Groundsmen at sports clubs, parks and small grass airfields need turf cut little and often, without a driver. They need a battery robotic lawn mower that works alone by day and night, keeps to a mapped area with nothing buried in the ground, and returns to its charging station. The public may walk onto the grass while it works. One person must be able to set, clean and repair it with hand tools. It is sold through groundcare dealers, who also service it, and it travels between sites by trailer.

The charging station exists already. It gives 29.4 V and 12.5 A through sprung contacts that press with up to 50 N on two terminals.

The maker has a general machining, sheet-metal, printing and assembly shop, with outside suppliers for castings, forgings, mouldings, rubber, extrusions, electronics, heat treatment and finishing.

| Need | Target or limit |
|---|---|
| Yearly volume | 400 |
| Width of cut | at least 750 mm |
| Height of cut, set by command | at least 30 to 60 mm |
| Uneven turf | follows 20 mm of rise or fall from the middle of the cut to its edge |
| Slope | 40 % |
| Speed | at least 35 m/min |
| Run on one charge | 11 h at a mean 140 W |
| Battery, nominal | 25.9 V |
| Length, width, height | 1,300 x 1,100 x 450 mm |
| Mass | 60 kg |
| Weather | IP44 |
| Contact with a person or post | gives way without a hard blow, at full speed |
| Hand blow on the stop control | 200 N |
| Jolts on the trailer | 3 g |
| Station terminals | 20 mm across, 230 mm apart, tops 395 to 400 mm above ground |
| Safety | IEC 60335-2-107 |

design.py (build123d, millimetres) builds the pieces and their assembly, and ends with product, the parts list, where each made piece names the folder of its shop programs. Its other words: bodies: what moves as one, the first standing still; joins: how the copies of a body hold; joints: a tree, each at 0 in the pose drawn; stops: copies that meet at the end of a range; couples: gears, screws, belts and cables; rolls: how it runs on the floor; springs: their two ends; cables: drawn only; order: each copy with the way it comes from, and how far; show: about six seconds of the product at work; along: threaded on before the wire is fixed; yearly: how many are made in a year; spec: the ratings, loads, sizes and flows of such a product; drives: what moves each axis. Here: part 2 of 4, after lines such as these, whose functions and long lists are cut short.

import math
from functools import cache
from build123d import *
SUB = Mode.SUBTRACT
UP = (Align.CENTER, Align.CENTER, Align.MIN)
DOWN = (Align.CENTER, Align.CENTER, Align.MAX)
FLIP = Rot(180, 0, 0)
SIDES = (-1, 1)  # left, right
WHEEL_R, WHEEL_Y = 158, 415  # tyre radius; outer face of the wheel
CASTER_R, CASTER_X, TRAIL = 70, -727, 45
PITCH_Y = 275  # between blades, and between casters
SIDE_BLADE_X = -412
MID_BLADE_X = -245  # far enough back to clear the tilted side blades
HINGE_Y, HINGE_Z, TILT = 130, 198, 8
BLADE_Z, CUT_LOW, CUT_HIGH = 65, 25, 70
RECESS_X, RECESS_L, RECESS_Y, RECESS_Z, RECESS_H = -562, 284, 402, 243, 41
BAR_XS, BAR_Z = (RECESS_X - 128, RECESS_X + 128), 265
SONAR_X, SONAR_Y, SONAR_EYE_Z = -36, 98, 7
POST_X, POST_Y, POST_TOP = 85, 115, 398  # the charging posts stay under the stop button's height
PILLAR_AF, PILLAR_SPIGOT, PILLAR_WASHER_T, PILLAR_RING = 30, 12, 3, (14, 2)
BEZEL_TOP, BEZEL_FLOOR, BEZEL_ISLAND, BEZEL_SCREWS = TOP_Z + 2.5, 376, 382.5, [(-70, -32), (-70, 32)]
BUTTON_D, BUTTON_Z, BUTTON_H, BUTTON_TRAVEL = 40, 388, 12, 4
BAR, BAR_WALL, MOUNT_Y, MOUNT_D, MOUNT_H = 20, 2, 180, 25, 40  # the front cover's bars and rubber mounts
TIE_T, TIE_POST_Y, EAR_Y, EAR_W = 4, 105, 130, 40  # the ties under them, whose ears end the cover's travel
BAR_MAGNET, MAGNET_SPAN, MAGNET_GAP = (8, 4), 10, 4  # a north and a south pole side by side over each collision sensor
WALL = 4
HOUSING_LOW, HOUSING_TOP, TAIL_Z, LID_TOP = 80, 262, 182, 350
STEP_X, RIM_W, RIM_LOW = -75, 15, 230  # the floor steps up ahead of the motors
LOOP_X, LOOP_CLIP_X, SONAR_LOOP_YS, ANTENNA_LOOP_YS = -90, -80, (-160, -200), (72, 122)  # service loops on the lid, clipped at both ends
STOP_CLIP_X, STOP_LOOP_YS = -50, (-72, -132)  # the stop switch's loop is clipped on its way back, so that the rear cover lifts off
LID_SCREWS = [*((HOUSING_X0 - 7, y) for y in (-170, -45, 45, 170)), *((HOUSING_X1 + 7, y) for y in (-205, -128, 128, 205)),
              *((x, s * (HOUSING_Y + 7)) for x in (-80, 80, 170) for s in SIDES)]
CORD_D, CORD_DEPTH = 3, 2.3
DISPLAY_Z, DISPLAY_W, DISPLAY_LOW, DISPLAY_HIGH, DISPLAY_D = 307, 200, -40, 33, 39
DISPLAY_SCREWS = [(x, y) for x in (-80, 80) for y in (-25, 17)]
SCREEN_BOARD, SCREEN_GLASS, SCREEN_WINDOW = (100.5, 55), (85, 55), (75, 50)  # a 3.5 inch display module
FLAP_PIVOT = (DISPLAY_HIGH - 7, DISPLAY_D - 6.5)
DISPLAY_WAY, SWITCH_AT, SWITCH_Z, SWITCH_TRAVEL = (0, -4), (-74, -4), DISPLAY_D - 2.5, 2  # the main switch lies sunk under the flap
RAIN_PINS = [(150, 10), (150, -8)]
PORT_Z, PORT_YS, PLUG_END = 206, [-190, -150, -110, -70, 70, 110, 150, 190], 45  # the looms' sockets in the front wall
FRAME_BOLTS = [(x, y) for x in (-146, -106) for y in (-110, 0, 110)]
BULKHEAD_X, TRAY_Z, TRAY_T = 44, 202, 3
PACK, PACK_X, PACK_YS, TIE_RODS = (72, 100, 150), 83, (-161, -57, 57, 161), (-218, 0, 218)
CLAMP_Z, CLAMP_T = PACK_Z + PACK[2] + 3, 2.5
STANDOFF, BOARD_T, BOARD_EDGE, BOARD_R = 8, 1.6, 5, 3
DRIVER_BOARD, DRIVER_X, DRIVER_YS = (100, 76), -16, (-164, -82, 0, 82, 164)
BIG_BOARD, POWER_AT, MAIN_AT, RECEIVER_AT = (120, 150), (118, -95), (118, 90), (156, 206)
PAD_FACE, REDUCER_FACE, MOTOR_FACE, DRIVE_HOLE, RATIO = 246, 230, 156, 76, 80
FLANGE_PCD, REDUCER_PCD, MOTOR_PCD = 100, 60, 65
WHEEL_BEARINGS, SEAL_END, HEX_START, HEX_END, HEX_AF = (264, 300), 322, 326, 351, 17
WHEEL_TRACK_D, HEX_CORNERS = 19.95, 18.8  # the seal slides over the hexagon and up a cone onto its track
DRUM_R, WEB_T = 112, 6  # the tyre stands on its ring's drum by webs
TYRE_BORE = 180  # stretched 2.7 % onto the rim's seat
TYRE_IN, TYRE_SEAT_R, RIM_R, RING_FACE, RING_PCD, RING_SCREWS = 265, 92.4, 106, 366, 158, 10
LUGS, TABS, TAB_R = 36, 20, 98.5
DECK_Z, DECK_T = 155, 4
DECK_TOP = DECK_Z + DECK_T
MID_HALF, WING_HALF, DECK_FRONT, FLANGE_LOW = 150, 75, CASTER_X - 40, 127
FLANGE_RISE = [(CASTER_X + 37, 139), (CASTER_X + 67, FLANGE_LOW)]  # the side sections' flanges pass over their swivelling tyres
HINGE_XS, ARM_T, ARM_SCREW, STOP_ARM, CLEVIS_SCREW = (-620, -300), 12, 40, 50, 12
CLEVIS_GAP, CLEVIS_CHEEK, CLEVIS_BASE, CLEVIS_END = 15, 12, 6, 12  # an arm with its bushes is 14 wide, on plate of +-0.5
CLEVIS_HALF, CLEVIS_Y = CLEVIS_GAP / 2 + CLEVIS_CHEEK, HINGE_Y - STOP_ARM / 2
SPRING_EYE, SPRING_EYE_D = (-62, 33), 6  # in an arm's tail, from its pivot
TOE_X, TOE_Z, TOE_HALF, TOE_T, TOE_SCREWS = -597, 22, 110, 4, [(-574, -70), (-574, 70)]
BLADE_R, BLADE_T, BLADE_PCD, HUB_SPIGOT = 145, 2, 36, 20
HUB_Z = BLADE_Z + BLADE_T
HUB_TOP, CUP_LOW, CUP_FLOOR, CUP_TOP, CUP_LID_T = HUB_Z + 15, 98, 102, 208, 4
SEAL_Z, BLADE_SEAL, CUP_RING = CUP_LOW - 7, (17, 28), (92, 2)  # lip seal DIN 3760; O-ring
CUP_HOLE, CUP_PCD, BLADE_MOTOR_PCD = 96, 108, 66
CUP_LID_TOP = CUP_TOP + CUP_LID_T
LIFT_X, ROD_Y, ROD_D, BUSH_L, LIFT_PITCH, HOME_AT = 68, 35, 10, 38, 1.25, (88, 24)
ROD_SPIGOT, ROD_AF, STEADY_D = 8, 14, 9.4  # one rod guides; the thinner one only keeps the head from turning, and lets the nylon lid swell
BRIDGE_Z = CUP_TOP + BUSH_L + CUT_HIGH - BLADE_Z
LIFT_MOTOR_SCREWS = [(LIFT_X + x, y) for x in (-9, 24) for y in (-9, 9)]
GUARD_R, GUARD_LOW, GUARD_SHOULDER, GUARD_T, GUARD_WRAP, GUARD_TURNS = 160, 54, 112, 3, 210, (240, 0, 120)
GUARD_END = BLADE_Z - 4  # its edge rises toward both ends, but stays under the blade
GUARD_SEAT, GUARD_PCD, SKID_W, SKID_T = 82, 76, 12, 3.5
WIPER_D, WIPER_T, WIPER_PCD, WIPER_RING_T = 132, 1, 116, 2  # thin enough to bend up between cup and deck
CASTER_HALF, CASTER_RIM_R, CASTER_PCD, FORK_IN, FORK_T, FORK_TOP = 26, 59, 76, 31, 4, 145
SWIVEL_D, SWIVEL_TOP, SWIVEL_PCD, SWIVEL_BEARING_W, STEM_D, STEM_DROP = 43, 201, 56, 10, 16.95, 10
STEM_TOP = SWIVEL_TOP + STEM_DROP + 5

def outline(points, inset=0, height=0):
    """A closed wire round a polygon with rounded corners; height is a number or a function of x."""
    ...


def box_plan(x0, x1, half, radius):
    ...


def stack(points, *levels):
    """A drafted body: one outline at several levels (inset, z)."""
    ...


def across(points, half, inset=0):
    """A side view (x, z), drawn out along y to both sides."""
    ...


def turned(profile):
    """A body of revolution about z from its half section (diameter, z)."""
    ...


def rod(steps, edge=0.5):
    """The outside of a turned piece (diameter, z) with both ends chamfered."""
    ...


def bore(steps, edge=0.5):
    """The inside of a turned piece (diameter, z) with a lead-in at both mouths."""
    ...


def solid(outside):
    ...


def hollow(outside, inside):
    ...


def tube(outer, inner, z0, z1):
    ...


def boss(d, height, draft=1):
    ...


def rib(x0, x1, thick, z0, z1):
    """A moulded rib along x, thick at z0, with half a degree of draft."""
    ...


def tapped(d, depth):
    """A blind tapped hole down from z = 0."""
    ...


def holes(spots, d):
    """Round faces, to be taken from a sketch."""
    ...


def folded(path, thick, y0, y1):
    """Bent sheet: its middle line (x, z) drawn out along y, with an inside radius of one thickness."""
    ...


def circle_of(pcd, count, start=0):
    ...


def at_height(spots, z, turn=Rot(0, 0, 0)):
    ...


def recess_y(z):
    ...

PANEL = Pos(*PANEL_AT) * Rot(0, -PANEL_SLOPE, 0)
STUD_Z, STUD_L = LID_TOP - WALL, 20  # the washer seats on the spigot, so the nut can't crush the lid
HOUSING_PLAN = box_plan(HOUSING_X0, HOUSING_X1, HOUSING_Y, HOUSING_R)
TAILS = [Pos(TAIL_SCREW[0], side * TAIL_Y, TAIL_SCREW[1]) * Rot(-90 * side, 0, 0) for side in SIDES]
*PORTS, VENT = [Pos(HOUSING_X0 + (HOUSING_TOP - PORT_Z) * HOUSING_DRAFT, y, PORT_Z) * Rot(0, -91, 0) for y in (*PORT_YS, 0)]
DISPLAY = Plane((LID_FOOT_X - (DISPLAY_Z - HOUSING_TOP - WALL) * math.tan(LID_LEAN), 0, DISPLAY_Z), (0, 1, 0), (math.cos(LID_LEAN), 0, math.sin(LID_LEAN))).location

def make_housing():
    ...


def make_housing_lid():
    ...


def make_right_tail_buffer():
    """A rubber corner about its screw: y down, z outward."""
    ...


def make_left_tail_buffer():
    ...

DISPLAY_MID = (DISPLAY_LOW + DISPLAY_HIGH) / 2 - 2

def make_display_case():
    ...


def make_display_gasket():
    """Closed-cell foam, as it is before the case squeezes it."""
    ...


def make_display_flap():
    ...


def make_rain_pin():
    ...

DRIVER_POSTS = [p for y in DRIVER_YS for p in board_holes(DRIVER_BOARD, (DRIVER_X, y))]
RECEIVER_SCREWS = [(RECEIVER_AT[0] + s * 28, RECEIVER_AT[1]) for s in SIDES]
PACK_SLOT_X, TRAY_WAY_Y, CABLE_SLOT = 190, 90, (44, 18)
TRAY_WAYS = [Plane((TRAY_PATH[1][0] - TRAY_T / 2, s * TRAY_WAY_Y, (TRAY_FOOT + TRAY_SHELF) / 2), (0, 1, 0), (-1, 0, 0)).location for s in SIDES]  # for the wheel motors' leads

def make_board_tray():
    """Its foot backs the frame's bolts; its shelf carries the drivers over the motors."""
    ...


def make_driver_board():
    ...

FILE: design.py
# ---- Wheel drives and wheels: z runs outward along the axle

DRIVE_FLANGE = (rod([(DRIVE_HOLE - 0.3, REDUCER_FACE), (DRIVE_HOLE - 0.3, 237), (72, 237), (72, 240.4), (DRIVE_HOLE - 0.3, 240.4), (DRIVE_HOLE - 0.3, PAD_FACE), (116, PAD_FACE), (116, PAD_FACE + 7), (114, PAD_FACE + 8), (50, PAD_FACE + 8), (50, SEAL_END)], 1),
                bore([(45, REDUCER_FACE), (45, REDUCER_FACE + 4), (41.98, REDUCER_FACE + 6), (41.98, WHEEL_BEARINGS[0] + 12), (37, WHEEL_BEARINGS[0] + 12), (37, WHEEL_BEARINGS[1]), (41.98, WHEEL_BEARINGS[1]), (41.98, SEAL_END)]))  # seats of two 6004 bearings
CLIP_Z = WHEEL_BEARINGS[1] + 12
WHEEL_RELIEF = [(20.01, WHEEL_BEARINGS[0] + 12), (19.6, WHEEL_BEARINGS[0] + 13), (19.6, WHEEL_BEARINGS[1] - 1), (20.01, WHEEL_BEARINGS[1])]
WHEEL_SHAFT = rod([(26, 235), (26, WHEEL_BEARINGS[0]), (20.01, WHEEL_BEARINGS[0]), *WHEEL_RELIEF, (20.01, CLIP_Z), (19, CLIP_Z), (19, CLIP_Z + 1.3),  # k5 for two 6004 bearings; groove for DIN 471
                   (WHEEL_TRACK_D, CLIP_Z + 1.3), (WHEEL_TRACK_D, SEAL_END + 0.5), (HEX_CORNERS, SEAL_END + 2.5), (HEX_CORNERS, HEX_END)], 1)
SOCKET_END, SOCKET_AF, KEYWAY = 260, 30, (5, 9.3, 20)  # DIN 6885 for a shaft of 14: width, reach, length
SHAFT_BORE = [(15, 235), (14, 235.5), (14, SOCKET_END)]


def make_drive_flange():
    with BuildPart() as part:
        add(turned(hollow(*DRIVE_FLANGE)))
        with BuildSketch(Plane.XY.offset(REDUCER_FACE)):
            add(holes(circle_of(FLANGE_PCD, 6), 6.6) + holes(circle_of(REDUCER_PCD, 4, 45), 5.5))
        extrude(amount=PAD_FACE + 8 - REDUCER_FACE, mode=SUB)
    return part.part


def make_wheel_shaft():
    with BuildPart() as part:
        add(turned(solid(WHEEL_SHAFT)))
        with BuildSketch(Plane.XY.offset(HEX_START)):
            Circle(11)
            RegularPolygon(HEX_AF / 2 - 0.03, 6, major_radius=False, mode=SUB)
        extrude(amount=HEX_END - HEX_START, mode=SUB)
        add(turned(solid(SHAFT_BORE)), mode=SUB)
        with BuildSketch(Plane.XY.offset(SHAFT_BORE[0][1])):
            Rectangle(KEYWAY[1], KEYWAY[0], align=(Align.MIN, Align.CENTER))
        extrude(amount=KEYWAY[2], mode=SUB)
        with Locations((0, 0, HEX_END)):
            add(tapped(8, 17), mode=SUB)
    return part.part


def make_wheel_socket():
    with BuildPart() as part:
        with BuildSketch(Plane.XY.offset(HEX_START)):
            RegularPolygon(SOCKET_AF / 2, 6, major_radius=False)
            RegularPolygon(HEX_AF / 2, 6, major_radius=False, mode=SUB)
        extrude(amount=HEX_END - HEX_START)
    return part.part


def make_rim():
    lip, hub = WHEEL_Y - 4, HEX_END + 4
    with BuildPart() as part:
        add(turned([(12.1, hub), (30, hub), (136, 374, 12), (175.6, 396, 4), (178, WHEEL_Y, 2), (2 * RIM_R - 0.1, WHEEL_Y, 1.5), (2 * RIM_R, lip), (2 * TYRE_SEAT_R, lip), (2 * TYRE_SEAT_R - 1, RING_FACE),
                    (177.6, RING_FACE), (177, 392.5), (140, 370.7, 16), (40, 353), (39, HEX_START), (12.1, HEX_START)]))
        with BuildPart():  # ribs behind the dish
            with PolarLocations(0, RING_SCREWS):
                add(rib(18, 90, 2.8, 396, HEX_START))
            with Locations(*at_height(circle_of(RING_PCD, RING_SCREWS), 396, FLIP)):
                add(boss(9, 396 - RING_FACE, 0.6))
            add(turned([(37, 330), (44, 330), (136, RING_FACE), (180, RING_FACE), (180, 396), (138, 372), (37, 354)]), mode=Mode.INTERSECT)
        with BuildSketch(Plane.XZ) as ray:  # fine rays on the dish
            Polygon((16, hub), (62, hub + 16.2), (62, hub + 17.4), (16, hub + 0.9), align=None)
        rays = extrude(amount=0.6, both=True, mode=Mode.PRIVATE)
        with PolarLocations(0, TABS):
            add(rays)
        with Locations(*at_height(circle_of(RING_PCD, RING_SCREWS), RING_FACE)):
            add(boss(3.5, 15, 0.6), mode=SUB)
        with BuildSketch(Plane.XY.offset(HEX_START)):
            RegularPolygon(SOCKET_AF / 2, 6, major_radius=False)
        extrude(amount=HEX_END - HEX_START, mode=SUB)
        with PolarLocations(TAB_R, TABS, 180 / TABS):  # slots for the tyre's tabs
            add(stack(box_plan(-2, 2, 9, 1), (0, lip), (-0.1, WHEEL_Y)), mode=SUB)
    return part.part


def make_tyre():
    lip = WHEEL_Y - 4
    with BuildPart() as part:
        add(turned([(TYRE_BORE, lip), (2 * RIM_R + 0.6, lip), (2 * RIM_R + 2, WHEEL_Y - 1), (268, WHEEL_Y - 3), (272, WHEEL_Y), (292, WHEEL_Y, 9), (302, TYRE_IN), (290, TYRE_IN), (280, lip - 5, 5), (TYRE_BORE, lip - 5)]))
        for count, start, thick, view in (
                (LUGS, 0, 6, [(148, TYRE_IN), (WHEEL_R, TYRE_IN), (WHEEL_R, TYRE_IN + 25), (WHEEL_R - 4, lip - 6), (WHEEL_R - 11, lip + 1), (143, lip + 1)]),  # ribs across the tread
                (LUGS, 180 / LUGS, 6, [(148, TYRE_IN), (WHEEL_R - 1, TYRE_IN), (WHEEL_R - 1, TYRE_IN + 35), (148, TYRE_IN + 45)]),  # short ribs between them
                (TABS, 0, WEB_T, [(DRUM_R, TYRE_IN + 10), (147, TYRE_IN + 10), (142, lip - 4), (TYRE_SEAT_R + 0.5, lip - 4), (TYRE_SEAT_R + 0.5, RING_FACE), (DRUM_R - 1, RING_FACE)]),  # webs that let it flex
                (TABS, 180 / TABS, 16, [(TAB_R - 1.8, lip - 1), (TAB_R + 1.8, lip - 1), (TAB_R + 1.8, WHEEL_Y - 0.5), (TAB_R - 1.8, WHEEL_Y - 0.5)])):  # tabs that the rim drives
            with PolarLocations(0, count, start):
                add(across(view, thick / 2))
    return part.part


def make_tyre_ring():
    """A drum under the tyre's webs, with gussets to its screwed face."""
    low, drum = TYRE_IN + 10, 2 * DRUM_R
    with BuildPart() as part:
        add(turned([(140, RING_FACE), (drum - 3.4, RING_FACE, 1), (drum - 0.2, low), (drum + 19.6, low), (drum + 20, low - 3), (drum - 6.2, low - 3, 3), (drum - 9.4, RING_FACE - 3.5, 1), (140.4, RING_FACE - 3.5)]))
        with BuildPart():
            with PolarLocations(0, RING_SCREWS, 180 / RING_SCREWS):
                add(rib(72, DRUM_R, 2.8, RING_FACE - 1, RING_FACE - 56))
            add(turned([(144, RING_FACE - 1), (drum - 6, RING_FACE - 1), (drum - 4, RING_FACE - 56), (144, RING_FACE - 4)]), mode=Mode.INTERSECT)
        with Locations(*at_height(circle_of(RING_PCD, RING_SCREWS), RING_FACE)):
            Cylinder(2.3, 10, mode=SUB)
    return part.part


# ---- Frame

def u_path(half, low, top, thick):
    """The middle line of a sheet with both edges folded down."""
    return [(thick / 2 - half, low), (thick / 2 - half, top - thick / 2), (half - thick / 2, top - thick / 2), (half - thick / 2, low)]


MIDDLE_PATH, SIDE_PATH = (u_path(half, FLANGE_LOW, DECK_TOP, DECK_T) for half in (MID_HALF, WING_HALF))
FORK_PATH = u_path(FORK_IN + FORK_T, 40, FORK_TOP, FORK_T)
TOE_PATH = [(TOE_X + 34, DECK_Z - TOE_T / 2), (TOE_X, DECK_Z - TOE_T / 2), (TOE_X, TOE_Z)]


def channel(path, thick, x0, x1):
    return folded(path, thick, -x1, -x0).rotate(Axis.Z, 90)


def rod_holes(blade_x, turn):
    return [(blade_x + turn * LIFT_X, s * ROD_Y) for s in SIDES]


def deck_holes(blade_x, turn):
    """What a section needs for its caster and its cutting head."""
    shift = lambda spots, x: [(x + px, py) for px, py in spots]
    return [*holes([(CASTER_X, 0)], SWIVEL_D + 0.2), *holes(shift(SWIVEL_SCREWS, CASTER_X), 5.5), *holes([(blade_x, 0)], CUP_HOLE), *holes(shift(WIPER_SCREWS, blade_x), 4.5),
            *holes(rod_holes(blade_x, turn), ROD_SPIGOT), *holes([(blade_x + turn * LIFT_X, 0)], 7)]


SWIVEL_SCREWS, WIPER_SCREWS = circle_of(SWIVEL_PCD, 3, 180), circle_of(WIPER_PCD, 3, 90)
CLEVIS_SPOTS = [(x, s * CLEVIS_Y) for s in SIDES for x in HINGE_XS]
CLEVIS_SCREWS = [(e * (CLEVIS_GAP + CLEVIS_CHEEK) / 2, s * CLEVIS_SCREW) for e in SIDES for s in SIDES]
TIE_SPOTS, MOUNT_SPOTS = ([(x, s * y) for x in BAR_XS for s in SIDES] for y in (TIE_POST_Y, MOUNT_Y))


def make_middle_section():
    with BuildPart() as part:
        add(channel(MIDDLE_PATH, DECK_T, DECK_FRONT, STEP_X - 6))
        with BuildSketch(Plane.XY.offset(DECK_Z)):
            add(deck_holes(MID_BLADE_X, -1) + holes(TOE_SCREWS, 5.5))
            add(holes(FRAME_BOLTS + TIE_SPOTS + [(x + px, y + py) for x, y in CLEVIS_SPOTS for px, py in CLEVIS_SCREWS], 6.6))
            with Locations((-505, 0)):
                RectangleRounded(90, 170, 25)
        extrude(amount=DECK_T, mode=SUB)
    return part.part


def make_side_section():
    with BuildPart() as part:
        add(channel(SIDE_PATH, DECK_T, DECK_FRONT, HINGE_XS[1] + 16))
        add(across([(DECK_FRONT - 1, FLANGE_LOW), (DECK_FRONT - 1, FLANGE_RISE[0][1]), (*FLANGE_RISE[0], 30), FLANGE_RISE[1]], WING_HALF + 1), mode=SUB)
        with BuildSketch(Plane.XY.offset(DECK_Z)):
            add(deck_holes(SIDE_BLADE_X, 1) + holes([(x, s * ARM_SCREW) for x in HINGE_XS for s in SIDES], 6.6))
        extrude(amount=DECK_T, mode=SUB)
    return part.part


ARM_FOOT = DECK_TOP - HINGE_Z
ARM_SCREWS = [PITCH_Y - HINGE_Y + s * ARM_SCREW for s in SIDES]
SLEEVE_D = 20


def make_tilting_arm():
    """About its pivot: x outward, y up. Its tail has a slot that ends on a rubber sleeve both ways, and an eye for the balance spring."""
    end, swing = ARM_SCREWS[1] + 13, TILT - math.degrees(0.3 / STOP_ARM)
    with BuildPart() as part:
        with BuildSketch():
            add(Face(outline([(-STOP_ARM - 22, -22, 18), (-STOP_ARM + 12, -24, 20), (0, -16, 30), (30, -16, 20), (72, ARM_FOOT, 10), (end, ARM_FOOT, 2), (end, ARM_FOOT + 25, 10), (0, 16, 60),
                              (-STOP_ARM, SPRING_EYE[1] + 9, 20), (SPRING_EYE[0] - 7, SPRING_EYE[1] + 9, 7), (-STOP_ARM - 22, 5, 40)])))
            Circle(7, mode=SUB)
            add(holes([SPRING_EYE], SPRING_EYE_D), mode=SUB)
            with BuildLine(mode=Mode.PRIVATE) as slot:
                CenterArc((0, 0), STOP_ARM, 180 - swing, 2 * swing)
            SlotArc(slot.edges()[0], SLEEVE_D + 0.6, mode=SUB)
        extrude(amount=ARM_T / 2, both=True)
        with Locations(*(Pos(x, ARM_FOOT) * Rot(90, 0, 0) for x in ARM_SCREWS)):
            add(tapped(6, 14), mode=SUB)
    return part.part


CLEVIS_L, CLEVIS_EYES = STOP_ARM + 2 * CLEVIS_END, [s * STOP_ARM / 2 for s in SIDES]
CLEVIS_SIDE = [(CLEVIS_HALF, ARM_FOOT, 1), (CLEVIS_HALF, CLEVIS_END, 2), (CLEVIS_GAP / 2 + 1, CLEVIS_END, 0.5), (CLEVIS_GAP / 2, CLEVIS_END - 3, 2), (CLEVIS_GAP / 2, ARM_FOOT + CLEVIS_BASE, 1)]
CLEVIS_SECTION = [*CLEVIS_SIDE, *((-x, y, r) for x, y, r in reversed(CLEVIS_SIDE))]


def make_hinge_clevis():
    """A length of extruded U, x across it and y up from its eyes; each eye is reamed through both cheeks."""
    with BuildPart() as part:
        with BuildSketch():
            add(Face(outline(CLEVIS_SECTION)))
        extrude(amount=CLEVIS_L / 2, both=True)
        with Locations(*(Pos(-CLEVIS_HALF, 0, z) * Rot(0, 90, 0) for z in CLEVIS_EYES)):
            add(turned(solid([(13, 0), (12, 0.5), (12, 2 * CLEVIS_HALF)])), mode=SUB)
        with Locations(*(Pos(x, ARM_FOOT, z) * Rot(90, 0, 0) for x, z in CLEVIS_SCREWS)):
            add(tapped(6, 14), mode=SUB)
    return part.part


PIN_GROOVE = CLEVIS_HALF + 0.4  # for DIN 6799 9; the extrusion's width strays 0.3
HINGE_PIN = rod([(16, -CLEVIS_HALF - 3), (16, -CLEVIS_HALF), (11.95, -CLEVIS_HALF), (11.95, PIN_GROOVE), (9, PIN_GROOVE), (9, PIN_GROOVE + 1.3), (11.95, PIN_GROOVE + 1.3), (11.95, PIN_GROOVE + 3), (9, PIN_GROOVE + 8)], 0.5)


def make_hinge_pin():
    return turned(solid(HINGE_PIN))


def make_toe_guard():
    """A comb ahead of the middle blade."""
    with BuildPart() as part:
        add(folded(TOE_PATH, TOE_T, -TOE_HALF, TOE_HALF))
        with BuildSketch(Plane.YZ.offset(TOE_X)):
            with Locations((0, TOE_Z)):
                with GridLocations(26, 0, 7, 1):
                    SlotOverall(60, 10, rotation=90)
        extrude(amount=TOE_T, both=True, mode=SUB)
        with Locations(*at_height(TOE_SCREWS, DECK_Z)):
            Cylinder(2.75, 3 * TOE_T, mode=SUB)
    return part.part


# ---- Cutting heads

BLADE_ROOT, BLADE_TIP, BEVEL, BEVEL_L = (36, 36), 7, 20, 95  # where two points meet; half the width of a point; angle and length of the edge
BLADE_END = math.sqrt(BLADE_R ** 2 - BLADE_TIP ** 2)


def blade_outline():
    point = [(BLADE_END, -BLADE_TIP, 0), (BLADE_END, BLADE_TIP, 0), (*BLADE_ROOT, 12)]
    return [(x * c - y * s, x * s + y * c, r) for c, s in ((1, 0), (0, 1), (-1, 0), (0, -1)) for x, y, r in point]


def make_blade():
    """A star of four points that turns clockwise from above; each leading edge is bevelled."""
    lead = Plane((BLADE_END, BLADE_TIP, 0), z_dir=(BLADE_ROOT[0] - BLADE_END, BLADE_ROOT[1] - BLADE_TIP, 0), x_dir=(BLADE_TIP - BLADE_ROOT[1], BLADE_ROOT[0] - BLADE_END, 0))
    with BuildPart() as part:
        with BuildSketch():
            add(Face(outline(blade_outline())))
            add(holes([(0, 0)], HUB_SPIGOT + 0.2) + holes(circle_of(BLADE_PCD, 4, 45), 5.5), mode=SUB)
        extrude(amount=BLADE_T)
        with BuildSketch(lead.offset(-10)):
            Polygon((0, 0.2), (8, 0.2 + 8 * math.tan(math.radians(BEVEL))), (0, 4), align=None)
        bevel = extrude(amount=10 + BEVEL_L, mode=Mode.PRIVATE)
        with PolarLocations(0, 4):
            add(bevel.mirror(Plane.XZ), mode=SUB)
    return part.part


BLADE_HUB = rod([(HUB_SPIGOT, BLADE_Z + 0.2), (HUB_SPIGOT, HUB_Z), (46, HUB_Z), (46, HUB_Z + 8), (24, HUB_Z + 8), (24, HUB_TOP)]), bore([(12, BLADE_Z + 0.2), (12, HUB_TOP)])


def make_blade_hub():
    with BuildPart() as part:
        add(turned(hollow(*BLADE_HUB)))
        with BuildSketch(Plane.XY.offset(BLADE_Z)):
            Rectangle(7.8, 4, align=(Align.MIN, Align.CENTER))  # keyway, DIN 6885 for a shaft of 12
            add(holes(circle_of(BLADE_PCD, 4, 45), 5))
        extrude(amount=HUB_TOP - BLADE_Z, mode=SUB)
    return part.part


CUP_FLANGE, SKIRT_Z = CUP_TOP - 4, HUB_Z + 5
GUARD_SCREWS, MOTOR_SCREWS, CUP_SCREWS = circle_of(GUARD_PCD, 3), circle_of(BLADE_MOTOR_PCD, 4, 45), circle_of(CUP_PCD, 4, 45)
MOTOR_SEAT = [(80, CUP_FLOOR + 1), (80, CUP_FLOOR), (40.1, CUP_FLOOR), (40.1, CUP_FLOOR - 2)]
SEAL_SEAT = [(BLADE_SEAL[1], CUP_FLOOR - 2), (BLADE_SEAL[1], SEAL_Z + 0.5), (BLADE_SEAL[1] + 1, SEAL_Z)]  # bored in line with the motor's pilot

def cup_casting(seats, top):
    """Aluminium, to carry the motor's heat into the blade's draught; a skirt shields the seal, and three bosses take the guard."""
    with BuildPart() as part:
        add(turned([(35, SEAL_Z), (36, CUP_LOW, 2), (47.6, CUP_LOW, 2), (49, SKIRT_Z), (54, SKIRT_Z), (55.4, CUP_LOW), (90, CUP_LOW, 3), (94, CUP_FLANGE, 2), (117.6, CUP_FLANGE), (118, top),
                    (87, top), (83, CUP_FLOOR + 1, 1), *seats]))
        with Locations(*at_height(GUARD_SCREWS, CUP_LOW + 2, FLIP)):
            add(boss(11.6, CUP_LOW + 2 - GUARD_SEAT, 2))
    return part.part


def make_motor_cup():
    with BuildPart() as part:
        add(cup_casting(MOTOR_SEAT + SEAL_SEAT, CUP_TOP))
        add(tube(100, 91, 120, CUP_FLANGE - 3), mode=SUB)  # the wiper's track, turned; the taper below it leads the wiper on
        with Locations(*at_height(MOTOR_SCREWS, CUP_FLOOR)):
            Cylinder(2.75, 10, mode=SUB)
        with Locations(*at_height(CUP_SCREWS, CUP_TOP)):
            Cylinder(2, 10, mode=SUB)
        with Locations(*at_height(GUARD_SCREWS, GUARD_SEAT, FLIP)):
            add(tapped(5, 9), mode=SUB)
    return part.part


ROD_SPOTS = [(LIFT_X, s * ROD_Y) for s in SIDES]
NUT_SCREWS = [(LIFT_X, s * 11) for s in SIDES]
CUP_GLAND = (26, 0)


def make_cup_lid():
    """Closes the cup, and carries it on the two rods and the lift nut."""
    with BuildPart() as part:
        with BuildSketch(Plane.XY.offset(CUP_TOP)):
            Circle(59)
            add(Face(outline(box_plan(20, 96, ROD_Y + 11, 11))))
        extrude(amount=CUP_LID_T)
        with Locations(*at_height(ROD_SPOTS, CUP_LID_TOP)):
            add(boss(20.6, BUSH_L - CUP_LID_T))
        with Locations(*at_height(CUP_SCREWS, CUP_LID_TOP)):
            add(boss(7.6, 8))
        with Locations(*at_height(NUT_SCREWS, CUP_TOP, FLIP)):
            add(boss(6.4, 4))
        with Locations(*at_height([CUP_GLAND], CUP_TOP, FLIP)):
            add(boss(23, 4))
        for spot in ROD_SPOTS:  # a gusset behind each boss
            with BuildPart():
                with Locations(Rot(0, 0, math.degrees(math.atan2(spot[1], spot[0])))):
                    add(rib(40, 68, 2.8, CUP_LID_TOP, CUP_LID_TOP + 26))
                add(turned([(84, CUP_TOP), (170, CUP_TOP), (170, CUP_LID_TOP + 24), (134, CUP_LID_TOP + 24)]), mode=Mode.INTERSECT)
        with BuildSketch(Plane.XY.offset(CUP_TOP - 4)):
            add(holes(ROD_SPOTS, 14) + holes([(LIFT_X, 0)], 13.2) + holes(NUT_SCREWS, 2.3) + holes([CUP_GLAND], 16))
        extrude(amount=BUSH_L + 4, mode=SUB)
        with Locations(*at_height(CUP_SCREWS, CUP_TOP)):
            add(boss(2.9, 10, 0.6), mode=SUB)
        add(tube(CUP_RING[0] + 4.8, CUP_RING[0] - 0.4, CUP_TOP, CUP_TOP + 1.5), mode=SUB)  # groove of the O-ring
        with Locations((*HOME_AT, CUP_LID_TOP)):
            Cylinder(3.05, 2, align=DOWN, mode=SUB)
    return part.part


LOW_STOP = CUP_TOP - (BLADE_Z - CUT_LOW)
LIFT_ROD, STEADY_ROD = (rod([(ROD_SPIGOT - 0.03, DECK_Z + 0.5), (ROD_SPIGOT - 0.03, DECK_TOP), (ROD_AF + 2.5, DECK_TOP), (ROD_AF + 2.5, LOW_STOP), (d, LOW_STOP), (d, BRIDGE_Z)]) for d in (ROD_D - 0.05, STEADY_D))
LIFT_THREAD = DECK_TOP + 1, BRIDGE_Z - 19
LIFT_SCREW = rod([(4.95, DECK_Z + 0.5), (4.95, LIFT_THREAD[0]), (7, LIFT_THREAD[0]), (8, LIFT_THREAD[0] + 0.5), (8, LIFT_THREAD[1]), (6.2, LIFT_THREAD[1]), (6.2, BRIDGE_Z - 16), (14, BRIDGE_Z - 16), (14, BRIDGE_Z - 0.5)], 0.3)  # M8; its shoulder stands on a bush in the deck
LIFT_NUT = rod([(13, CUP_TOP - 5), (13, CUP_LID_TOP), (29, CUP_LID_TOP), (29, CUP_LID_TOP + 3)], 0.4), [(8, CUP_TOP - 5), (8, CUP_LID_TOP + 3)]  # M8
SET_SCREW_Z, LIFT_SOCKET = BRIDGE_Z - 6, 11


def hexagon_rod(outside):
    """Turned from hexagon bar, which stays on its foot for a spanner; its spigot stands in a reamed hole of the deck."""
    with BuildPart() as part:
        with BuildSketch(Plane.XY.offset(DECK_Z)):
            RegularPolygon(ROD_AF / 2, 6, major_radius=False)
        extrude(amount=BRIDGE_Z - DECK_Z)
        add(turned(solid(outside)), mode=Mode.INTERSECT)
        with Locations(Pos(0, 0, outside[0][1]) * FLIP, Pos(0, 0, BRIDGE_Z)):
            add(tapped(5, 12), mode=SUB)
    return part.part


def make_lift_rod():
    return hexagon_rod(LIFT_ROD)


def make_steady_rod():
    return hexagon_rod(STEADY_ROD)


def make_lift_screw():
    with BuildPart() as part:
        add(turned(solid(LIFT_SCREW)))
        with Locations((0, 0, LIFT_SCREW[-1][1])):
            Cylinder(3, LIFT_SOCKET, align=DOWN, mode=SUB)
        with Locations((0, 0, SET_SCREW_Z)):
            Cylinder(2, 8, rotation=(0, 90, 0), align=UP, mode=SUB)
    return part.part


def make_lift_nut():
    with BuildPart() as part:
        add(turned(hollow(*LIFT_NUT)))
        with Locations(*((0, y, CUP_LID_TOP) for _, y in NUT_SCREWS)):
            Cylinder(1.6, 3, align=UP, mode=SUB)
    return part.part


def make_lift_bridge():
    with BuildPart() as part:
        with BuildSketch(Plane.XY.offset(BRIDGE_Z)):
            add(Face(outline(box_plan(LIFT_X - 16, LIFT_X + 33, ROD_Y + 11, 8))))
            add(holes(ROD_SPOTS, 5.5) + holes([(LIFT_X, 0)], 9) + holes(LIFT_MOTOR_SCREWS, 3.4) + holes([HOME_AT], 8), mode=SUB)  # the last is M8 x 1
        extrude(amount=DECK_T)
    return part.part


GUARD_PLATE, SKID_TOP, COLLAR = GUARD_SEAT - GUARD_T, GUARD_LOW + SKID_T, 96
GUARD_OUTSIDE = [(COLLAR + 12, GUARD_SEAT), (2 * GUARD_R - 3, GUARD_SHOULDER, 10), (2 * GUARD_R, SKID_TOP), (2 * GUARD_R - 1, GUARD_LOW)]
GUARD_INSIDE = [(COLLAR + 12, GUARD_PLATE), (2 * (GUARD_R - GUARD_T) - 3, GUARD_SHOULDER - GUARD_T - 1, 7), (2 * (GUARD_R - GUARD_T), GUARD_LOW)]
GUARD_RISE = [(80, GUARD_LOW), (-45, GUARD_END), (-45, 40), (80, 40)]


def guard_gap(top):
    """The open sector, where the neighbouring blade passes; the plate in the middle stays whole."""
    x, y = 230 * math.cos(math.radians(GUARD_WRAP / 2)), 230 * math.sin(math.radians(GUARD_WRAP / 2))
    return stack([(0, 0), (x, y), (-230, y), (-230, -y), (x, -y)], (0, GUARD_LOW), (-1, top))


def make_blade_guard():
    """A conical pan under the cup, so that it rises and falls with the blade; its lip is a skid that meets the ground first."""
    with BuildPart() as part:
        add(turned([(COLLAR - 4, GUARD_SEAT), (COLLAR - 3, GUARD_SHOULDER), (COLLAR + 1, GUARD_SHOULDER), (COLLAR + 2, GUARD_SEAT), *GUARD_OUTSIDE, *reversed(GUARD_INSIDE), (COLLAR - 4, GUARD_PLATE)]))
        with BuildPart():  # gussets from the collar to the cone
            with PolarLocations(0, 5, -90, 225):
                add(rib(COLLAR / 2, GUARD_R - 12, 2.6, GUARD_PLATE, GUARD_SHOULDER - 2.5))
            add(turned([(COLLAR, GUARD_SEAT - 1), (COLLAR + 12, GUARD_SEAT - 1), (2 * GUARD_R, GUARD_SHOULDER - 1), (COLLAR, GUARD_SHOULDER - 1)]), mode=Mode.INTERSECT)
        with BuildPart():  # the skid, a crescent that runs out toward both ends
            with Locations((2 * SKID_W, 0, GUARD_LOW)):
                add(turned(solid([(2 * (GUARD_R - SKID_W) - 5, 0), (2 * (GUARD_R - SKID_W) - 0.1, 2), (2 * (GUARD_R - SKID_W), SKID_T)])))
            Cylinder(GUARD_R - GUARD_T / 2, 2 * GUARD_SEAT, mode=SUB)
        add(guard_gap(GUARD_SHOULDER + 1), mode=SUB)
        add(across(GUARD_RISE, 200), mode=SUB)
        with BuildSketch(Plane.XY.offset(GUARD_PLATE)):
            Circle(COLLAR / 2)
            add(holes([(0, 0)], 55.6) + holes(GUARD_SCREWS, 5.5), mode=SUB)  # the cup's skirt is its pilot
        extrude(amount=GUARD_T)
    return part.part


WIPER_Z, WIPER_HOLES = DECK_Z - WIPER_T, [(0, 0, 90), *((x, y, 4.5) for x, y in WIPER_SCREWS)]  # the cup's track measures 91


def make_wiper():
    with BuildPart() as part:
        with BuildSketch(Plane.XY.offset(WIPER_Z)):
            Circle(WIPER_D / 2)
            for x, y, d in WIPER_HOLES:
                add(holes([(x, y)], d), mode=SUB)
        extrude(amount=WIPER_T)
    return part.part


def make_wiper_ring():
    with BuildPart() as part:
        with BuildSketch(Plane.XY.offset(WIPER_Z - WIPER_RING_T)):
            Circle(WIPER_D / 2)
            add(holes([(0, 0)], CUP_HOLE + 6) + holes(WIPER_SCREWS, 4.5), mode=SUB)
        extrude(amount=WIPER_RING_T)
    return part.part


# ---- Casters

CASTER_WEB = CASTER_HALF - 3
CASTER_SEAT = [(26.6, CASTER_WEB - 8.5), (25.94, CASTER_WEB - 8), (25.94, CASTER_WEB), (20, CASTER_WEB)]  # of a 6000 bearing, which lies between this lip and the axle's shoulder


def caster_moulding(seat):
    """z runs outward from the wheel's middle."""
    web, rim = CASTER_WEB, 2 * CASTER_RIM_R
    with BuildPart() as part:
        add(turned([(20, CASTER_HALF), (rim + 5.9, CASTER_HALF, 1), (rim + 6, web), (rim, web), (rim - 0.6, 0), (rim - 5.4, 0), (rim - 6, web), (32.4, web), (31.8, 0), (27, 0), *seat]), rotation=(0, 0, 45))
        with PolarLocations(0, 4, 45):
            add(rib(15, CASTER_RIM_R - 1.5, 2.2, web + 1, 6))
        with Locations(*at_height(circle_of(CASTER_PCD, 4, 45), 0)):
            add(turned([(0, 0), (8.6, 0), (9, 11), (12.4, 11), (12.8, web + 1), (0, web + 1)]))
            add(boss(4.8, CASTER_HALF, 0.6), mode=SUB)
        with BuildSketch(Plane.XY.offset(14)):  # pockets for a head or a nut
            with Locations(*circle_of(CASTER_PCD, 4, 45)):
                RegularPolygon(3.6, 6, major_radius=False)
        extrude(amount=CASTER_HALF, taper=-0.6, mode=SUB)
    return part.part


def make_caster_half():
    return caster_moulding(CASTER_SEAT)


def make_caster_tyre():
    web, rim = CASTER_WEB, 2 * CASTER_RIM_R
    side = [(rim, web), (rim + 6, web), (rim + 6.4, CASTER_HALF + 1), (2 * CASTER_R, CASTER_HALF + 1, 5)]
    return turned([*side, *((p[0], -p[1], *p[2:]) for p in reversed(side))])


AXLE_SHOULDER = CASTER_HALF - 11
AXLE_HALF, UPPER_BEARING = FORK_IN - 0.1, SWIVEL_TOP - SWIVEL_BEARING_W
CASTER_AXLE = rod([(10.01, -AXLE_HALF), (10.01, -AXLE_SHOULDER), (14, -AXLE_SHOULDER), (14, AXLE_SHOULDER), (10.01, AXLE_SHOULDER), (10.01, AXLE_HALF)], 0.8)  # m5 for two 6000 bearings
CASTER_STEM = rod([(32, FORK_TOP), (32, DECK_Z - 4), (22, DECK_Z - 4), (22, DECK_Z), (STEM_D, DECK_Z), (STEM_D, STEM_TOP - 5), (12, STEM_TOP - 5), (12, STEM_TOP - 3.5), (STEM_D, STEM_TOP - 3.5), (STEM_D, STEM_TOP)], 0.8)  # groove for DIN 6799 12
SWIVEL_HOUSING = (rod([(SWIVEL_D, DECK_Z), (SWIVEL_D, DECK_TOP), (SWIVEL_PCD + 11, DECK_TOP), (SWIVEL_PCD + 11, DECK_TOP + 8), (SWIVEL_D, DECK_TOP + 8), (SWIVEL_D, SWIVEL_TOP)]),
                  bore([(34.98, DECK_Z), (34.98, DECK_Z + SWIVEL_BEARING_W), (31, DECK_Z + SWIVEL_BEARING_W), (31, UPPER_BEARING), (34.98, UPPER_BEARING), (34.98, SWIVEL_TOP)], 0.4))  # seats of two 6003 bearings
CAP_LOW, CAP_ROOF, CAP_TOP = SWIVEL_TOP - 8, STEM_TOP + 4, STEM_TOP + 11
SWIVEL_CAP = (rod([(SWIVEL_D + 3, CAP_LOW), (SWIVEL_D + 3, CAP_ROOF + 2), (14, CAP_ROOF + 2), (14, CAP_TOP)], 0.3),
              [(SWIVEL_D + 0.9, CAP_LOW), (SWIVEL_D - 0.08, CAP_LOW + 0.5), (SWIVEL_D - 0.08, SWIVEL_TOP), (SWIVEL_D - 4, SWIVEL_TOP), (SWIVEL_D - 4, CAP_ROOF)])


def make_caster_axle():
    with BuildPart() as part:
        add(turned(solid(CASTER_AXLE)))
        with Locations(Pos(0, 0, AXLE_HALF), Pos(0, 0, -AXLE_HALF) * FLIP):
            add(tapped(6, 13), mode=SUB)
    return part.part


def make_caster_fork():
    with BuildPart() as part:
        add(channel(FORK_PATH, FORK_T, -40, 80))
        with BuildSketch(Plane.XZ):
            add(Face(outline([(-20, 150), (-20, 128, 10), (TRAIL - 11, CASTER_R - 8), (TRAIL + 11, CASTER_R + 8), (18, 123, 14), (18, 150)])))
            with Locations((TRAIL, CASTER_R)):
                Circle(18)
                Circle(3.3, mode=SUB)
        extrude(amount=50, both=True, mode=Mode.INTERSECT)
        with Locations((0, 0, FORK_TOP)):
            Cylinder(4.25, 10, mode=SUB)
    return part.part


def make_caster_stem():
    with BuildPart() as part:
        add(turned(solid(CASTER_STEM)))
        with Locations(Pos(0, 0, FORK_TOP) * FLIP):
            add(tapped(8, 14), mode=SUB)
        with Locations((0, 0, STEM_TOP)):
            Cylinder(3.05, 3, align=DOWN, mode=SUB)
    return part.part


def make_swivel_housing():
    with BuildPart() as part:
        add(turned(hollow(*SWIVEL_HOUSING)))
        with Locations(*at_height(SWIVEL_SCREWS, DECK_TOP)):
            Cylinder(2.5, 8, align=UP, mode=SUB)
    return part.part


def make_swivel_cap():
    """Pressed on the housing; its M8 x 1 hole holds the drop sensor over the stem."""
    return turned(hollow(SWIVEL_CAP[0], [*SWIVEL_CAP[1], (8, CAP_ROOF), (8, CAP_TOP)]))


# ---- Standard parts and bought units

CLIP_H = 5.5  # of a cable in its clip


def headed(d, length, head, key):
    """A screw from its head's section (diameter, z) and the size of its socket."""
    with BuildPart() as part:
        add(turned(solid([(d - 0.2 * d, -length), (d, 0.1 * d - length), (d, 0), *head])))
        with BuildSketch(Plane.XY.offset(head[-1][1])):
            RegularPolygon(key / 2, 6, major_radius=False)
        extrude(amount=-0.55 * head[-1][1], mode=SUB)
    return part.part


@cache
def cap_screw(d, length):  # ISO 4762
    across_head, key = {3: (5.5, 2.5), 4: (7, 3), 5: (8.5, 4), 6: (10, 5)}[d]
    return headed(d, length, [(across_head, 0), (across_head, 0.9 * d), (0.9 * across_head, d)], key)


@cache
def button_screw(d, length):  # ISO 7380
    across_head, key = {3: (5.7, 2), 4: (7.6, 2.5), 5: (9.5, 3), 6: (10.5, 4), 8: (14, 5)}[d]
    return headed(d, length, [(across_head, 0), (across_head, 0.08 * d), (0.85 * across_head, 0.28 * d), (1.3 * key, 0.55 * d)], key)


@cache
def tapping_screw(d, length):
    with BuildPart() as part:
        add(turned(solid([(0.2 * d, -length), (d, 0.8 * d - length), (d, 0), (1.9 * d, 0), (1.9 * d, 0.48 * d), (1.25 * d, 0.83 * d)])))
        with Locations((0, 0, 0.83 * d)):
            Box(d, 0.2 * d, d, mode=SUB)
            Box(0.2 * d, d, d, mode=SUB)
    return part.part


@cache
def nut(d, flats, height, collar=0):
    with BuildPart() as part:
        with BuildSketch():
            RegularPolygon(flats / 2, 6, major_radius=False)
        extrude(amount=height)
        if collar:
            Cylinder(0.45 * flats, height + collar, align=UP)
        Cylinder(d / 2, height + collar, align=UP, mode=SUB)
    return part.part


def lock_nut(d):  # ISO 10511
    return nut(d, *{4: (7, 3.2, 1.8), 5: (8, 4.7, 1.5), 6: (10, 5.2, 1.8)}[d])


ring = cache(tube)  # washers, inserts, standoffs, sleeves and magnets


@cache
def e_clip(groove):  # DIN 6799
    outer, mouth, thick = {9: (18.5, 7.6, 1.1), 12: (23, 10.4, 1.3)}[groove]
    with BuildPart() as part:
        with BuildSketch():
            Circle(outer / 2)
            Circle(groove / 2, mode=SUB)
            Rectangle(outer, mouth, align=(Align.MIN, Align.CENTER), mode=SUB)
        extrude(amount=thick)
    return part.part


@cache
def circlip():  # DIN 471 20
    with BuildPart() as part:
        add(tube(24.2, 19, 0, 1.2))
        Box(14, 3, 4, align=(Align.MIN, Align.CENTER, Align.CENTER), mode=SUB)
    return part.part


BEARINGS = {6000: (10, 15.1, 26, 8), 6003: (17, 22.8, 35, 10), 6004: (20, 27, 42, 12)}


def race(size, play):
    """The row of balls, as a ridge on the inner ring that runs in the outer one."""
    _, split_d, _, width = BEARINGS[size]
    return [(split_d + 2 * play, width / 3 - play), (split_d + 4 + 2 * play, width / 3 - play), (split_d + 4 + 2 * play, 2 * width / 3 + play), (split_d + 2 * play, 2 * width / 3 + play)]


@cache
def inner_ring(size):
    d, split_d, _, width = BEARINGS[size]
    return turned([(d, 0), (split_d, 0), *race(size, 0), (split_d, width), (d, width)])


@cache
def outer_ring(size):
    _, split_d, outer, width = BEARINGS[size]
    shield = (outer + split_d) / 2 + 1.5
    return turned([(split_d + 0.06, 0.3), (shield, 0.3), (shield, 0), (outer, 0), (outer, width), (shield, width), (shield, width - 0.3), (split_d + 0.06, width - 0.3), *race(size, 0.03)[::-1]])


@cache
def shaft_seal(d, outer):
    grip = outer + 0.2  # the press allowance of DIN 3760
    return turned([(d, 0), (grip, 0), (grip, 7), (outer - 3, 7), (outer - 3, 2), (d + 3, 2), (d + 3, 5), (d, 5)])


@cache
def o_ring(inside, cord):
    return Solid.make_torus((inside + cord) / 2, cord / 2)


def lid_cord():
    path = outline(HOUSING_PLAN, -0.5, HOUSING_TOP - CORD_DEPTH + CORD_D / 2)
    return Solid.sweep(Face(Wire.make_circle(CORD_D / 2, Plane(path @ 0, z_dir=path % 0))), path)


@cache
def gland():  # M16
    with BuildPart() as part:
        add(turned([(10, -8), (16, -8), (16, 0), (15.2, 0), (15.2, 5.5), (21.2, 5.5), (21.2, 19), (15.2, 25), (10, 25)]))
        add(nut(15, 19, 3.5))
    return part.part


@cache
def panel_socket():
    return turned(solid([(16, -11), (16, 0), (21, 0), (21, 3), (15, 3), (15, 12)]))


@cache
def loom_plug():
    return turned([(0, 12), (15, 12), (15, 4), (22, 4), (22, 16), (19, 16), (19, PLUG_END - 8), (13, PLUG_END), (0, PLUG_END)])


def vent_plug():
    return turned(solid([(16, -10), (16, 0), (20, 0), (20, 6), (17, 8)]))


@cache
def grommet():
    """A flange on z = 0, a sleeve through the sheet, and a barb behind it."""
    with BuildPart() as part:
        for grow, z0, z1 in ((4, 0, 1.2), (-0.1, -TRAY_T, 0), (0.9, -TRAY_T - 1.2, -TRAY_T)):
            with BuildSketch(Plane.XY.offset(z0)):
                SlotOverall(*(size + grow for size in CABLE_SLOT))
                SlotOverall(*(size - 3 for size in CABLE_SLOT), mode=SUB)
            extrude(amount=z1 - z0)
    return part.part


@cache
def cable_clip(d):
    with BuildPart() as part:
        Box(16, 16, 1.5, align=UP)
        Box(8, 9, 10, align=UP)
        with Locations((0, 0, CLIP_H)):
            Cylinder(d / 2, 8, rotation=(0, 90, 0), mode=SUB)
    return part.part


@cache
def flanged_bush(d, flange, length):
    """Its flange, 1 thick, lies under z = 0."""
    return turned([(d, -1), (flange, -1), (flange, 0), (d + 2, 0), (d + 2, length - 1), (d, length - 1)])


@cache
def hall_sensor():
    """A threaded barrel with its sensing face on z = 0."""
    return turned(solid([(7, 0), (8, 0.5), (8, 40), (6, 40), (5, 45)]))


MOUNT_END = [(MOUNT_D, 0), (MOUNT_D, MOUNT_H / 2), (0, MOUNT_H / 2)]  # from a plate to the middle


@cache
def rubber_mount():
    return turned([(0, -12), (6, -12), (6, 0), *MOUNT_END])


@cache
def mount_head():
    return turned([(0, 12), (6, 12), (6, 0), *MOUNT_END])


SPRING_D, SPRING_WIRE, SPRING_HOOK = 20, 2.5, HINGE_Y + SPRING_EYE[0] - 7.5  # the middle of a hook, from the robot's middle


def balance_spring():
    r = (SPRING_D - SPRING_WIRE) / 2
    with BuildPart() as part:
        add(tube(SPRING_D, SPRING_D - 2 * SPRING_WIRE, r - SPRING_HOOK, SPRING_HOOK - r))
        with BuildLine(Plane.XZ) as hook:
            Line((r, SPRING_HOOK - r - 2), (r, SPRING_HOOK))
            CenterArc((0, SPRING_HOOK), r, 0, 205)
        with BuildSketch(hook.line ^ 0):
            Circle(SPRING_WIRE / 2 - 0.05)
        wire = sweep(path=hook.line)
        add(wire, rotation=(0, 180, 0))
    return part.part


@cache
def tube_insert():
    with BuildPart() as part:
        Box(BAR - 2 * BAR_WALL, BAR - 2 * BAR_WALL, 20, align=DOWN)
        Cylinder(3, 20, align=DOWN, mode=SUB)
    return part.part


@cache
def wheel_motor():
    """Flange, motor of 57 and the brake behind it."""
    with BuildPart() as part:
        add(turned([(0, 36), (52, 36), (52, 66), (57, 66), (57, MOTOR_FACE - 6), (72, MOTOR_FACE - 6), (72, MOTOR_FACE), (38, MOTOR_FACE), (38, MOTOR_FACE + 2), (8.1, MOTOR_FACE + 2),
                    (8.1, 141), (29, 141), (29, 79), (8.1, 79), (8.1, 44), (0, 44)]))
        with Locations(*at_height(circle_of(MOTOR_PCD, 4, 45), MOTOR_FACE)):
            Cylinder(2.2, 6, align=DOWN, mode=SUB)
    return part.part


@cache
def wheel_rotor():
    return turned(solid([(8, 45), (8, 79.1), (28, 79.1), (28, 140.9), (8, 140.9), (8, MOTOR_FACE + 20)]))


@cache
def reducer_case():
    with BuildPart() as part:
        add(turned([(38.05, MOTOR_FACE), (72, MOTOR_FACE), (72, REDUCER_FACE), (44.96, REDUCER_FACE), (44.96, REDUCER_FACE + 3), (14.1, REDUCER_FACE + 3), (14.1, 212), (52, 212), (52, 190),
                    (20.1, 190), (20.1, MOTOR_FACE + 3), (38.05, MOTOR_FACE + 3)]))
        with Locations(*at_height(circle_of(REDUCER_PCD, 4, 45), REDUCER_FACE)):
            Cylinder(2.5, 13, align=DOWN, mode=SUB)
        with Locations(*at_height(circle_of(MOTOR_PCD, 4, 45), MOTOR_FACE)):
            Cylinder(2, 12, align=UP, mode=SUB)
    return part.part


@cache
def reducer_input():
    return turned([(8, MOTOR_FACE + 4), (20, MOTOR_FACE + 4), (20, 200), (0, 200), (0, MOTOR_FACE + 21), (8, MOTOR_FACE + 21)])


@cache
def reducer_output():
    with BuildPart() as part:
        add(turned([(0, 200.2), (20.2, 200.2), (20.2, 190.1), (51.8, 190.1), (51.8, 211.9), (13.98, 211.9), (13.98, SOCKET_END - 3), (0, SOCKET_END - 3)]))
        with Locations((7, 0, 245)):
            Box(4, 4.96, 18)  # its key
    return part.part


@cache
def blade_motor():
    top = CUP_FLOOR + 78
    with BuildPart() as part:
        add(turned([(17.1, CUP_FLOOR - 2), (40, CUP_FLOOR - 2), (40, CUP_FLOOR), (78, CUP_FLOOR), (78, top, 4), (0, top), (0, top - 4), (15.1, top - 4), (15.1, top - 14), (41, top - 14), (41, CUP_FLOOR + 14), (17.1, CUP_FLOOR + 14)]))
        with Locations(*at_height(MOTOR_SCREWS, CUP_FLOOR)):
            Cylinder(2.5, 10, align=UP, mode=SUB)
    return part.part


@cache
def blade_rotor():
    low, top = BLADE_Z + 1, CUP_FLOOR + 78
    with BuildPart() as part:
        add(turned([(0, low + 16), (6, low + 16), (6, low), (11.98, low), (11.98, HUB_TOP), (14.5, HUB_TOP), (BLADE_SEAL[0], HUB_TOP + 3.5),  # a cone leads the seal onto its track
                    (BLADE_SEAL[0], CUP_FLOOR + 14.1), (40, CUP_FLOOR + 14.1), (40, top - 14.1), (15, top - 14.1), (15, top - 5), (0, top - 5)]))
        with Locations((6, 0, low + 8)):
            Box(2.8, 3.96, 14)  # its key
    return part.part


@cache
def lift_motor():
    """Worm gearbox about its shaft, with motor and encoder along +x."""
    with BuildPart() as part:
        with Locations((8, 0)):
            Box(46, 32, 25, align=UP)
        with Locations((31, 0, 12.5)):
            Cylinder(12.2, 42, rotation=(0, 90, 0), align=UP)
        Cylinder(3.05, 20, align=UP, mode=SUB)
        with Locations(*((x - LIFT_X, y) for x, y in LIFT_MOTOR_SCREWS)):
            Cylinder(1.5, 6, align=UP, mode=SUB)
    return part.part


@cache
def lift_motor_shaft():
    with BuildPart() as part:
        with Locations((0, 0, 19.9)):
            Cylinder(2.99, 34.9, align=DOWN)
        with Locations((3.5, 0, -5)):
            Box(2, 6, 12, align=DOWN, mode=SUB)  # its flat
    return part.part


@cache
def pack():
    with BuildPart() as part:
        Box(*PACK, align=UP)
        fillet(part.edges().filter_by(Axis.Z), 5)
        with Locations((PACK[0] / 2, 0, PACK[2] - 22)):
            Box(24, 22, 12)  # keyed socket
    return part.part


def receiver():
    with BuildPart() as part:
        Box(70, 40, 22, align=UP)
        fillet(part.edges().filter_by(Axis.Z), 4)
        with Locations(*((x - RECEIVER_AT[0], 0) for x, _ in RECEIVER_SCREWS)):
            Cylinder(2, 8, align=UP, mode=SUB)
    return part.part


def touch_display():
    with BuildPart() as part:
        Box(*SCREEN_GLASS, 5, align=DOWN)
        with Locations((0, 0, -5)):
            Box(*SCREEN_BOARD, BOARD_T, align=DOWN)
        Box(80, 44, 14, align=DOWN)
    return part.part


@cache
def sonar():
    """Its transducer looks toward -x, out of a flat on the cap."""
    with BuildPart() as part:
        add(turned([(0, -28), (18, -28), (18, 0), (31, 0), (31, 12, 6.5), (0, 14)]))
        with Locations(Pos(-11, 0, SONAR_EYE_Z) * Rot(0, -90, 0)):
            Box(2 * SONAR_EYE_Z - 2, 31, 6, align=UP, mode=SUB)
            Cylinder(5, 1, mode=SUB)
    return part.part


def stop_switch():
    return turned([(0, -38), (20, -38), (20, -14), (22, -14), (22, 0), (28, 0), (28, 2), (16.2, 2), (16.2, -3), (18.2, -3), (18.2, -5 - BUTTON_TRAVEL), (0, -5 - BUTTON_TRAVEL)])


def stop_plunger():
    return turned(solid([(18, -5), (18, -3), (16, -3), (16, BUTTON_Z + BUTTON_H - 2.5 - BEZEL_ISLAND)]))


def main_switch():
    return turned([(0, -26), (14, -26), (14, -16), (16, -16), (16, 0), (18, 0), (18, 2), (12.2, 2), (12.2, -3), (14.2, -3), (14.2, -5 - SWITCH_TRAVEL), (0, -5 - SWITCH_TRAVEL)])


def main_plunger():
    return turned(solid([(14, -5), (14, -3), (12, -3), (12, 2)]))


@cache
def cable_lug(d):
    """For a stud of this diameter; its barrel ends three diameters away."""
    with BuildPart() as part:
        with BuildSketch():
            SlotCenterPoint((0.8 * d, 0), (1.6 * d, 0), 1.8 * d)
            Circle(d / 2 + 0.2, mode=SUB)
        extrude(amount=-1)
        with Locations((1.6 * d, 0, -0.35 * d)):
            Cylinder(0.35 * d, 1.4 * d, rotation=(0, 90, 0), align=UP)
    return part.part


# ---- Places

ROWS = (-1, 0, 1)  # left, middle, right
BLADES_AT = [(SIDE_BLADE_X if row else MID_BLADE_X, row * PITCH_Y) for row in ROWS]
HEADS = [Pos(*spot) * Rot(0, 0, 0 if row else 180) for spot, row in zip(BLADES_AT, ROWS)]
CUPS = at_height(BLADES_AT, 0)
CASTERS = [Pos(CASTER_X, row * PITCH_Y) for row in ROWS]
AXLES = [caster * Pos(TRAIL, 0, CASTER_R) * Rot(90, 0, 0) for caster in CASTERS]
AXLE_ENDS = [axle * end for axle in AXLES for end in (Rot(0, 0, 0), FLIP)]
ARMS = [Plane((x, s * HINGE_Y, HINGE_Z), (0, s, 0), (s, 0, 0)).location for s in SIDES for x in HINGE_XS]
PINS = [Pos(x, s * y, HINGE_Z) * Rot(0, 90, 0) for s in SIDES for x in HINGE_XS for y in (HINGE_Y, HINGE_Y - STOP_ARM)]
RECESSES = [Plane((RECESS_X, s * recess_y(BAR_Z), BAR_Z), (-s, 0, 0), (0, s, 0)).location for s in SIDES]
BAR_ENDS = [Pos(x - RECESS_X, 0) * recess for recess in RECESSES for x in BAR_XS]
POSTS = [Pos(POST_X, s * POST_Y) for s in SIDES]
SONARS = [PANEL * Pos(SONAR_X, s * SONAR_Y) for s in SIDES]
BUMPS = [Pos(x, 0) for x in BAR_XS]
# The front pair of magnets lies across and tells left from right, the rear pair lengthwise; between the poles the field is nil however the cover bounces
MAGNET_SPOTS = [*((BAR_XS[0], s * MAGNET_SPAN / 2) for s in SIDES), *((BAR_XS[1] + s * MAGNET_SPAN / 2, 0) for s in SIDES)]
CLIPS = [[(-660, row * (PITCH_Y + 32) or 40), (-520 if row else -440, row * (PITCH_Y + 54) or 40)] for row in ROWS]
LOOP_CLIPS = [*((LOOP_CLIP_X, y) for y in SONAR_LOOP_YS + ANTENNA_LOOP_YS), (STOP_CLIP_X, STOP_LOOP_YS[1])]
RAIN_LUGS, LUG_Z = [DISPLAY * Pos(*spot, -WALL - 4.7) * Rot(0, 0, 180) for spot in RAIN_PINS], STUD_Z - PILLAR_WASHER_T - 6.8
DRIVER_Z, BIG_Z = TRAY_Z + STANDOFF, CLAMP_Z + STANDOFF
HOME_Z, LIFT_SENSOR_Z, BUMP_Z = CUP_LID_TOP + CUT_HIGH - BLADE_Z + 3, STEM_TOP + 2.5, BAR_Z - BAR / 2 - BAR_MAGNET[1] - MAGNET_GAP


def up(z):
    return Pos(0, 0, z)


def down(z):
    return Pos(0, 0, z) * FLIP


def place(frames, spots, shape):
    """A copy of the shape at each of the spots in each of the frames."""
    frames, spots = (v if isinstance(v, list) else [v] for v in (frames, spots))
    return [frame * spot * shape for frame in frames for spot in spots]


if __name__ == "__main__":
    HERE = Location()
    assembly = Compound(children=[
        make_housing(),  # Housing-1
        lid_cord(),  # Lid seal-1
        make_housing_lid(),  # Housing lid-1
        *place(HERE, at_height(LID_SCREWS, HOUSING_TOP), ring(5, 4, -8, 0)),  # Lid insert
        *place(HERE, at_height(LID_SCREWS, HOUSING_TOP + WALL), cap_screw(4, 12)),  # Lid screw
        *place(PORTS, HERE, panel_socket()),  # Housing socket
        VENT * vent_plug(),  # Vent plug-1
        *place([*PORTS, VENT], down(-WALL), nut(16, 22, 5)),  # Socket nut
        *place(PORTS, HERE, loom_plug()),  # Loom plug
        TAILS[0] * make_left_tail_buffer(),  # Left tail buffer-1
        TAILS[1] * make_right_tail_buffer(),  # Right tail buffer-1
        *place(TAILS, HERE, ring(6, 5, -10, 0)),  # Tail insert
        *place(TAILS, HERE, ring(8, 5.3, 0, 3.5)),  # Tail sleeve
        *place(TAILS, up(3.5), ring(15, 5.3, 0, 1.2)),  # Tail washer
        *place(TAILS, up(4.7), button_screw(5, 16)),  # Tail screw
        DISPLAY * make_display_gasket(),  # Display gasket-1
        DISPLAY * Pos(*SWITCH_AT, SWITCH_Z) * main_switch(),  # Main switch-1
        DISPLAY * Pos(*SWITCH_AT, SWITCH_Z) * main_plunger(),  # Main plunger-1
        DISPLAY * Pos(*SWITCH_AT, SWITCH_Z - 2.5) * FLIP * nut(16, 19, 3),  # Main switch nut-1
        DISPLAY * make_display_case(),  # Display case-1
        DISPLAY * Pos(0, DISPLAY_MID, DISPLAY_D - 2.5) * touch_display(),  # Touch display-1
        DISPLAY * make_display_flap(),  # Display flap-1

        *place(DISPLAY, [Pos(s * (DISPLAY_W / 2 + 3), *FLAP_PIVOT) * Rot(0, -90 * s, 0) for s in SIDES], turned(solid(rod([(3, 0), (3, 8)], 0.3)))),  # Flap pin
        *place(DISPLAY, at_height(DISPLAY_SCREWS, 2.5), ring(7, 4.5, 0, 1)),  # Display washer
        *place(DISPLAY, at_height(DISPLAY_SCREWS, 3.5), cap_screw(4, 14)),  # Display screw
        *place(DISPLAY, at_height(DISPLAY_SCREWS, -WALL, FLIP), lock_nut(4)),  # Display nut
        *place(DISPLAY, at_height(RAIN_PINS, 0), ring(9, 5.7, 0, 1)),  # Rain washer
        *place(DISPLAY, at_height(RAIN_PINS, 1), make_rain_pin()),  # Rain pin
        *place(DISPLAY, at_height(RAIN_PINS, -WALL, FLIP), nut(5, 8, 4.7)),  # Rain nut
        *place(RAIN_LUGS, HERE, cable_lug(5)),  # Rain lug
        *place(RAIN_LUGS, down(-1), nut(5, 8, 4.7)),  # Rain lug nut

        make_board_tray(),  # Board tray-1
        *place(TRAY_WAYS, HERE, grommet()),  # Tray grommet
        *place(HERE, at_height(DRIVER_POSTS, TRAY_Z), ring(4.2, 3, 0, STANDOFF)),  # Tray standoff
        *place(HERE, [Pos(DRIVER_X, y, DRIVER_Z) for y in DRIVER_YS], make_driver_board()),  # Driver board
        *place(HERE, at_height(DRIVER_POSTS, DRIVER_Z + BOARD_T), button_screw(3, 6)),  # Driver screw
